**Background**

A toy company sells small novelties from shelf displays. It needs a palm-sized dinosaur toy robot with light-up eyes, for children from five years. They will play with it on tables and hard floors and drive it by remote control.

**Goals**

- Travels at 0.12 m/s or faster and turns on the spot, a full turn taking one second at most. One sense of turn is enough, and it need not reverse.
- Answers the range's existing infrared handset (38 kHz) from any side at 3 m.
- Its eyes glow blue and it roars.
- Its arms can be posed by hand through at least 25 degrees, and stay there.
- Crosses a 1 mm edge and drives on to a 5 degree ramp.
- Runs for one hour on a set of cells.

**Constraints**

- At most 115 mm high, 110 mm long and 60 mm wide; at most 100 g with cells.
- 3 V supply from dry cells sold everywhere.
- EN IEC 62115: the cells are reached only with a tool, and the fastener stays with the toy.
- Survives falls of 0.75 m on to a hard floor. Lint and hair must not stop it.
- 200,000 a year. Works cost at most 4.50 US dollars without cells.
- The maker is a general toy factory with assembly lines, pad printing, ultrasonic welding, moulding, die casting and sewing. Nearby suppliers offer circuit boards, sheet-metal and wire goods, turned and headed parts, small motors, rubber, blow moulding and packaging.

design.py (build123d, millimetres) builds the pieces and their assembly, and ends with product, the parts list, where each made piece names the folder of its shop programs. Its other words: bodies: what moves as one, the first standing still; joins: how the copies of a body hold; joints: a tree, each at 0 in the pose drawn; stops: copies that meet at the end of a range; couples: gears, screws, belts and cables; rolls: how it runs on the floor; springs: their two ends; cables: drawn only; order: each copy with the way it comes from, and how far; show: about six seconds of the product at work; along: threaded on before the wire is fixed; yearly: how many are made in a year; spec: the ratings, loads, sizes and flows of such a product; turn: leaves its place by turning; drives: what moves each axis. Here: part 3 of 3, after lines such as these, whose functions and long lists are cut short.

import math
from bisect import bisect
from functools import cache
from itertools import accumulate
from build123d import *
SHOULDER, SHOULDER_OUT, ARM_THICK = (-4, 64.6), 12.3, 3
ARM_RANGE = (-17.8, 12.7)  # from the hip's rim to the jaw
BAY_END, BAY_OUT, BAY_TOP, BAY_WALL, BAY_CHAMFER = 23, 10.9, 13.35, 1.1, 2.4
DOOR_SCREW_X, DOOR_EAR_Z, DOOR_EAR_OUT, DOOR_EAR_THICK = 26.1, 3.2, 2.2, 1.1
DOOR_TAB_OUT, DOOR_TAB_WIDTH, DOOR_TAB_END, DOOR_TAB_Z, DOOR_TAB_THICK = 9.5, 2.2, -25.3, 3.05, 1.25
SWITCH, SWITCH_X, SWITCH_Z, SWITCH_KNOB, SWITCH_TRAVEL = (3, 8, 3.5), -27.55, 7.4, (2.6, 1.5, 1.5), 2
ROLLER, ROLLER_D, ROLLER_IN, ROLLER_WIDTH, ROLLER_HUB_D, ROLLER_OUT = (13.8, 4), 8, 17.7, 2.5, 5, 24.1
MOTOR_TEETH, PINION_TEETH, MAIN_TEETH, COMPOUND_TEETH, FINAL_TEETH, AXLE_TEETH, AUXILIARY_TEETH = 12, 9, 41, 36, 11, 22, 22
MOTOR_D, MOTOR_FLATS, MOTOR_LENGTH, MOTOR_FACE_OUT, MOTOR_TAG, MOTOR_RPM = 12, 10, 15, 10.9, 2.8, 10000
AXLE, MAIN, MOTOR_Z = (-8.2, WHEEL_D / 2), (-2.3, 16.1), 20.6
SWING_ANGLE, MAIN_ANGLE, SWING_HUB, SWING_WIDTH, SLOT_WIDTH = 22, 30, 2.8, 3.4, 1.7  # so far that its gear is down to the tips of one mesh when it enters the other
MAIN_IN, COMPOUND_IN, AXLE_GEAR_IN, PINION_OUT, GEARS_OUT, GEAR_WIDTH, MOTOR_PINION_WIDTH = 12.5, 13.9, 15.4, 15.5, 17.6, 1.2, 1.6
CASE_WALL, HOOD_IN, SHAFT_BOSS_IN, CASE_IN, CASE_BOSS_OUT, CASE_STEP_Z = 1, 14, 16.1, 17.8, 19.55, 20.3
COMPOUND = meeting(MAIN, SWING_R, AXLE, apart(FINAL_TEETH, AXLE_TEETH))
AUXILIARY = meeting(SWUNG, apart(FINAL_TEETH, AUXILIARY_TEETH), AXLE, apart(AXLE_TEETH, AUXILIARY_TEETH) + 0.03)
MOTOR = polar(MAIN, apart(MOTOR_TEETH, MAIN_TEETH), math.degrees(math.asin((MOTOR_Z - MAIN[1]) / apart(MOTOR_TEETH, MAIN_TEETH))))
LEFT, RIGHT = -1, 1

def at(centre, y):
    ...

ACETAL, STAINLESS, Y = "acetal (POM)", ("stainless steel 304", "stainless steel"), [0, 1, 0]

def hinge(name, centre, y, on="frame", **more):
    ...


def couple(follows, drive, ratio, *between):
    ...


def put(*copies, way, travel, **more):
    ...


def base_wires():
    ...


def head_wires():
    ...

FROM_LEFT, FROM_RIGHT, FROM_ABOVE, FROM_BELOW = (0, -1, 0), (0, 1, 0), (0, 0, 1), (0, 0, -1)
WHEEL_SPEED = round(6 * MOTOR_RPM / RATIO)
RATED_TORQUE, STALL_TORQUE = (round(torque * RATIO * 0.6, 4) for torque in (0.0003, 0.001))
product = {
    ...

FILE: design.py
    "joints": [
        hinge("left wheel", AXLE, LEFT * CASE_BOSS_OUT), hinge("right wheel", AXLE, RIGHT * CASE_BOSS_OUT),
        hinge("rotor", MOTOR, LEFT * MOTOR_FACE_OUT), hinge("cross shaft", MAIN, 0), hinge("fixed gear", COMPOUND, LEFT * AXLE_GEAR_IN),
        # The spring's drag throws the swing arm over when the motor reverses, and the tooth force holds it on either stop.
        # The auxiliary gear then keeps the right wheel going ahead, and the toy spins.
        hinge("swing", MAIN, RIGHT * MAIN_IN, range=[0, SWING_ANGLE], holds_by="load"),
        hinge("swing gear", COMPOUND, RIGHT * AXLE_GEAR_IN, on="swing"), hinge("auxiliary gear", AUXILIARY, RIGHT * GEARS_OUT),
        hinge("left roller", ROLLER, LEFT * (ROLLER_IN + ROLLER_WIDTH)), hinge("right roller", ROLLER, RIGHT * (ROLLER_IN + ROLLER_WIDTH)),
        hinge("left shoulder", SHOULDER, LEFT * SHOULDER_OUT, range=list(ARM_RANGE), holds_by=["Friction ring-1", "Arm washer-1"]),
        hinge("right shoulder", SHOULDER, RIGHT * SHOULDER_OUT, range=list(ARM_RANGE), holds_by=["Friction ring-2", "Arm washer-2"]),
        {"name": "power", "type": "slide", "on": "frame", "moves": "power", "at": [SWITCH_X, 0, SWITCH_Z + SWITCH[2] / 2], "axis": [0, LEFT, 0], "range": [0, SWITCH_TRAVEL]},
    ],
    "stops": [
        *[{"joint": "swing", "at": end, "between": ["Swing pin-1", "Right gear case-1"]} for end in (0, SWING_ANGLE)],
        *[{"joint": "power", "at": end, "between": ["Switch slider-1", "Switch-1"]} for end in (0, SWITCH_TRAVEL)],
        *[{"joint": f"{half.lower()} shoulder", "at": end, "between": [f"{half} arm-1", other]} for half in ("Left", "Right")
          for end, other in zip(ARM_RANGE, (f"{half} body shell-1", "Jaw-1"))],
    ],
    "springs": [{"copy": "Drag spring-1", "from": ["cross shaft", at(MAIN, LEFT * MAIN_IN)], "to": ["swing", at(MAIN, RIGHT * (MAIN_IN - SWING_HUB))]}],
    # These are the meshes for going ahead. As the arm swings, the right compound gear also rolls round its pinion;
    # swung over, it drives its axle gear through the auxiliary gear instead
    "couples": [
        couple("fixed gear", "left wheel", -AXLE_TEETH / FINAL_TEETH, "Compound gear-1", "Axle gear-1"),
        couple("cross shaft", "fixed gear", -COMPOUND_TEETH / PINION_TEETH, "Main gear-1", "Compound gear-1"),
        couple("rotor", "cross shaft", -MAIN_TEETH / MOTOR_TEETH, "Motor pinion-1", "Main gear-1"),
        couple("swing gear", "cross shaft", -PINION_TEETH / COMPOUND_TEETH, "Compound gear-2", "Pinion-1"),
        couple("right wheel", "swing gear", -FINAL_TEETH / AXLE_TEETH, "Axle gear-2", "Compound gear-2"),
        couple("auxiliary gear", "right wheel", -AXLE_TEETH / AUXILIARY_TEETH, "Auxiliary gear-1", "Axle gear-2"),
    ],
    "drives": [{"joint": "left wheel", "by": ["Motor-1", "Motor shaft-1"], "rated": RATED_TORQUE, "peak": STALL_TORQUE, "speed": WHEEL_SPEED}],
    "rolls": {"along": [-1, 0, 0], "driven_by": "left wheel",
              "wheels": [["left wheel", "Tyre-1"], ["right wheel", "Tyre-2"], ["left roller", "Roller-1"], ["right roller", "Roller-2"]]},
    # Rail 1: 3 V from two AAA cells in series (2 V when spent), 0.4 A running and 0.9 A at most, through the slide switch (red leads; black returns),
    # the base plug, a 750 mA polyfuse and a MOSFET that blocks reversed cells.
    # Motor, 0.5 A stalled on these cells: bridge of four MOSFETs on the main board, blue and white leads to the base plug. The controller reads a shunt under the bridge;
    # it holds the current to 0.3 A (0.5 W in the winding), and after half a second at that limit stops the motor until the next command.
    # Speaker, 0.35 A at its peaks: voice chip with the recorded roars and a transistor on the main board, grey and brown leads to the head plug.
    # Rail 2: 5 V, 30 mA, from a step-up converter on the main board that works down to 0.9 V. It feeds the controller and, through the head plug, the head board:
    # 5 V and ground on red and black; the eye LEDs, 10 mA each, from two controller pins on yellow and orange; the infrared receiver to its input on green.
    "cables": base_wires() + head_wires(),
    "order": [
        {"group": "motor", "steps": [{"put": ["Motor-1", "Motor shaft-1"]}, put("Motor pinion-1", way=FROM_LEFT, travel=4), put("Motor capacitor-1", way=FROM_RIGHT, travel=5)]},
        {"group": "swing arm", "steps": [{"put": ["Swing arm-1"]}, put("Swing pin-1", way=FROM_LEFT, travel=10)]},
        {"group": "cross shaft", "steps": [{"put": ["Cross shaft-1"]}, put("Main gear-1", way=FROM_LEFT, travel=8), put("Drag spring-1", way=FROM_RIGHT, travel=33),
                                           put("@swing arm", way=FROM_RIGHT, travel=12), put("Pinion-1", way=FROM_RIGHT, travel=7), put("Compound gear-2", way=FROM_RIGHT, travel=7)]},
        {"group": "left axle", "steps": [{"put": ["Half axle-1"]}, put("Axle gear-1", way=FROM_RIGHT, travel=4)]},
        {"group": "right axle", "steps": [{"put": ["Half axle-2"]}, put("Axle gear-2", way=FROM_LEFT, travel=4)]},
        {"group": "auxiliary", "steps": [{"put": ["Auxiliary pin-1"]}, put("Auxiliary gear-1", way=FROM_RIGHT, travel=5)]},
        {"group": "right case", "steps": [{"put": ["Right gear case-1"]}, put("@auxiliary", way=FROM_LEFT, travel=25), put("@right axle", way=FROM_LEFT, travel=25),
                                          put("Wheel-2", way=FROM_RIGHT, travel=6), put("Tyre-2", way=FROM_RIGHT, travel=6)]},
        # The left half lies open side up, and the right half, whose gears are captive, is lowered on it.
        {"group": "drive", "steps": [{"put": ["Left gear case-1"]}, put("Compound pin-1", way=FROM_LEFT, travel=10), put("@left axle", way=FROM_RIGHT, travel=28),
                                     put("Wheel-1", way=FROM_LEFT, travel=6), put("Tyre-1", way=FROM_LEFT, travel=6),
                                     put("Compound gear-1", way=FROM_RIGHT, travel=25), put("@cross shaft", way=FROM_RIGHT, travel=25), put("@motor", way=FROM_RIGHT, travel=40),
                                     put("@right case", way=FROM_RIGHT, travel=25), put("Case screw-1", "Case screw-2", way=FROM_RIGHT, travel=25)]},
        {"group": "base", "steps": [{"put": ["Chassis-1"]}, put("Door insert-1", way=FROM_ABOVE, travel=10), put("Cell contact-1", "Cell contact-2", "Bridge contact-1", way=FROM_ABOVE, travel=14),
                                    put("Switch-1", "Switch slider-1", way=FROM_ABOVE, travel=12), put("Roller-1", "Roller-2", way=FROM_BELOW, travel=10),
                                    put("Roller pin-1", way=FROM_LEFT, travel=14), put("Roller pin-2", way=FROM_RIGHT, travel=14), put("@drive", way=FROM_ABOVE, travel=20),
                                    put("Foot screw-1", "Foot screw-2", way=FROM_ABOVE, travel=25)]},
        {"group": "board", "steps": [{"put": ["Main board-1"]}, put("Base socket-1", "Head socket-1", way=FROM_RIGHT, travel=5)]},
        {"group": "eyes", "steps": [{"put": ["Head board-1"]}, put("Infrared receiver-1", way=FROM_ABOVE, travel=6), put("Eye LED-1", "Eye LED-2", way=FROM_ABOVE, travel=12),
                                    put("Crown dome-1", way=FROM_ABOVE, travel=6)]},
        {"group": "jaw", "steps": [{"put": ["Jaw-1"]}, put("Speaker-1", way=FROM_ABOVE, travel=18)]},
        {"group": "right head", "steps": [{"put": ["Right head shell-1"]}, put("Right eye lens-1", way=FROM_LEFT, travel=20), put("Right eye backing-1", way=FROM_LEFT, travel=20)]},
        {"group": "head", "steps": [{"put": ["Left head shell-1"]}, put("Left eye lens-1", way=FROM_RIGHT, travel=20), put("Left eye backing-1", way=FROM_RIGHT, travel=20),
                                    put("@eyes", way=FROM_RIGHT, travel=20), put("@jaw", way=FROM_RIGHT, travel=35),
                                    put("@right head", way=FROM_RIGHT, travel=20), put("Shell screw-4", "Long screw-2", way=FROM_RIGHT, travel=25),
                                    put("Cheek disc-1", way=FROM_LEFT, travel=6), put("Cheek disc-2", way=FROM_RIGHT, travel=6)]},
        {"group": "right body", "steps": [{"put": ["Right body shell-1"]}, put("Right arm-1", way=FROM_RIGHT, travel=10), put("Friction ring-2", way=FROM_LEFT, travel=14),
                                          put("Arm washer-2", way=FROM_LEFT, travel=14), put("Arm screw-2", way=FROM_LEFT, travel=18)]},
        {"put": ["Left body shell-1"]}, put("Left arm-1", way=FROM_LEFT, travel=10), put("Friction ring-1", way=FROM_RIGHT, travel=14),
        put("Arm washer-1", way=FROM_RIGHT, travel=14), put("Arm screw-1", way=FROM_RIGHT, travel=18),
        put("@base", way=FROM_RIGHT, travel=30), put("@board", way=FROM_RIGHT, travel=10), put("Chest stud-1", way=FROM_RIGHT, travel=10), put("@head", way=FROM_RIGHT, travel=35),
        put("Base plug-1", "Head plug-1", way=FROM_RIGHT, travel=4),
        put("@right body", way=FROM_RIGHT, travel=30), put("Shell screw-1", "Shell screw-2", "Shell screw-3", "Long screw-1", way=FROM_RIGHT, travel=30),
        *[put(*[f"{piece}-{k}" for piece in ("Hip disc", "Large stud", "Middle stud", "Small stud")], way=way, travel=6) for k, way in ((1, FROM_LEFT), (2, FROM_RIGHT))],
        put("Cell-1", "Cell-2", way=FROM_BELOW, travel=16),
        {"put": ["Battery door-1"], "turn": {"at": [-BAY_END - BAY_WALL, 0, DOOR_TAB_Z], "axis": Y, "angle": 25}, "path": [[1.8, 0, -0.85], [0, 0, -10]]},
        put("Door screw-1", way=FROM_BELOW, travel=10, lead=0.4, at=[DOOR_SCREW_X, 0, DOOR_EAR_Z]),  # it forms its way through the ear, once
    ],
    "show": [
        {"move": {"power": SWITCH_TRAVEL}, "seconds": 0.4},
        {"light": True, "seconds": 0.6},
        {"move": {"left shoulder": ARM_RANGE[1], "right shoulder": ARM_RANGE[0]}, "seconds": 0.7},
        {"move": {"left wheel": -1080}, "seconds": 2, "steady": True},
        {"move": {"left shoulder": ARM_RANGE[0], "right shoulder": ARM_RANGE[1]}, "seconds": 0.8},
        {"move": {"left wheel": -1800, "left shoulder": 0, "right shoulder": 0}, "seconds": 1.5},
    ],
    "spec": {"size": [96, 52, 104], "grams": 88, "volts": 3, "run_hours": 1, "loads": [{"joint": "left wheel", "newton_metres": STALL_TORQUE}]},
}
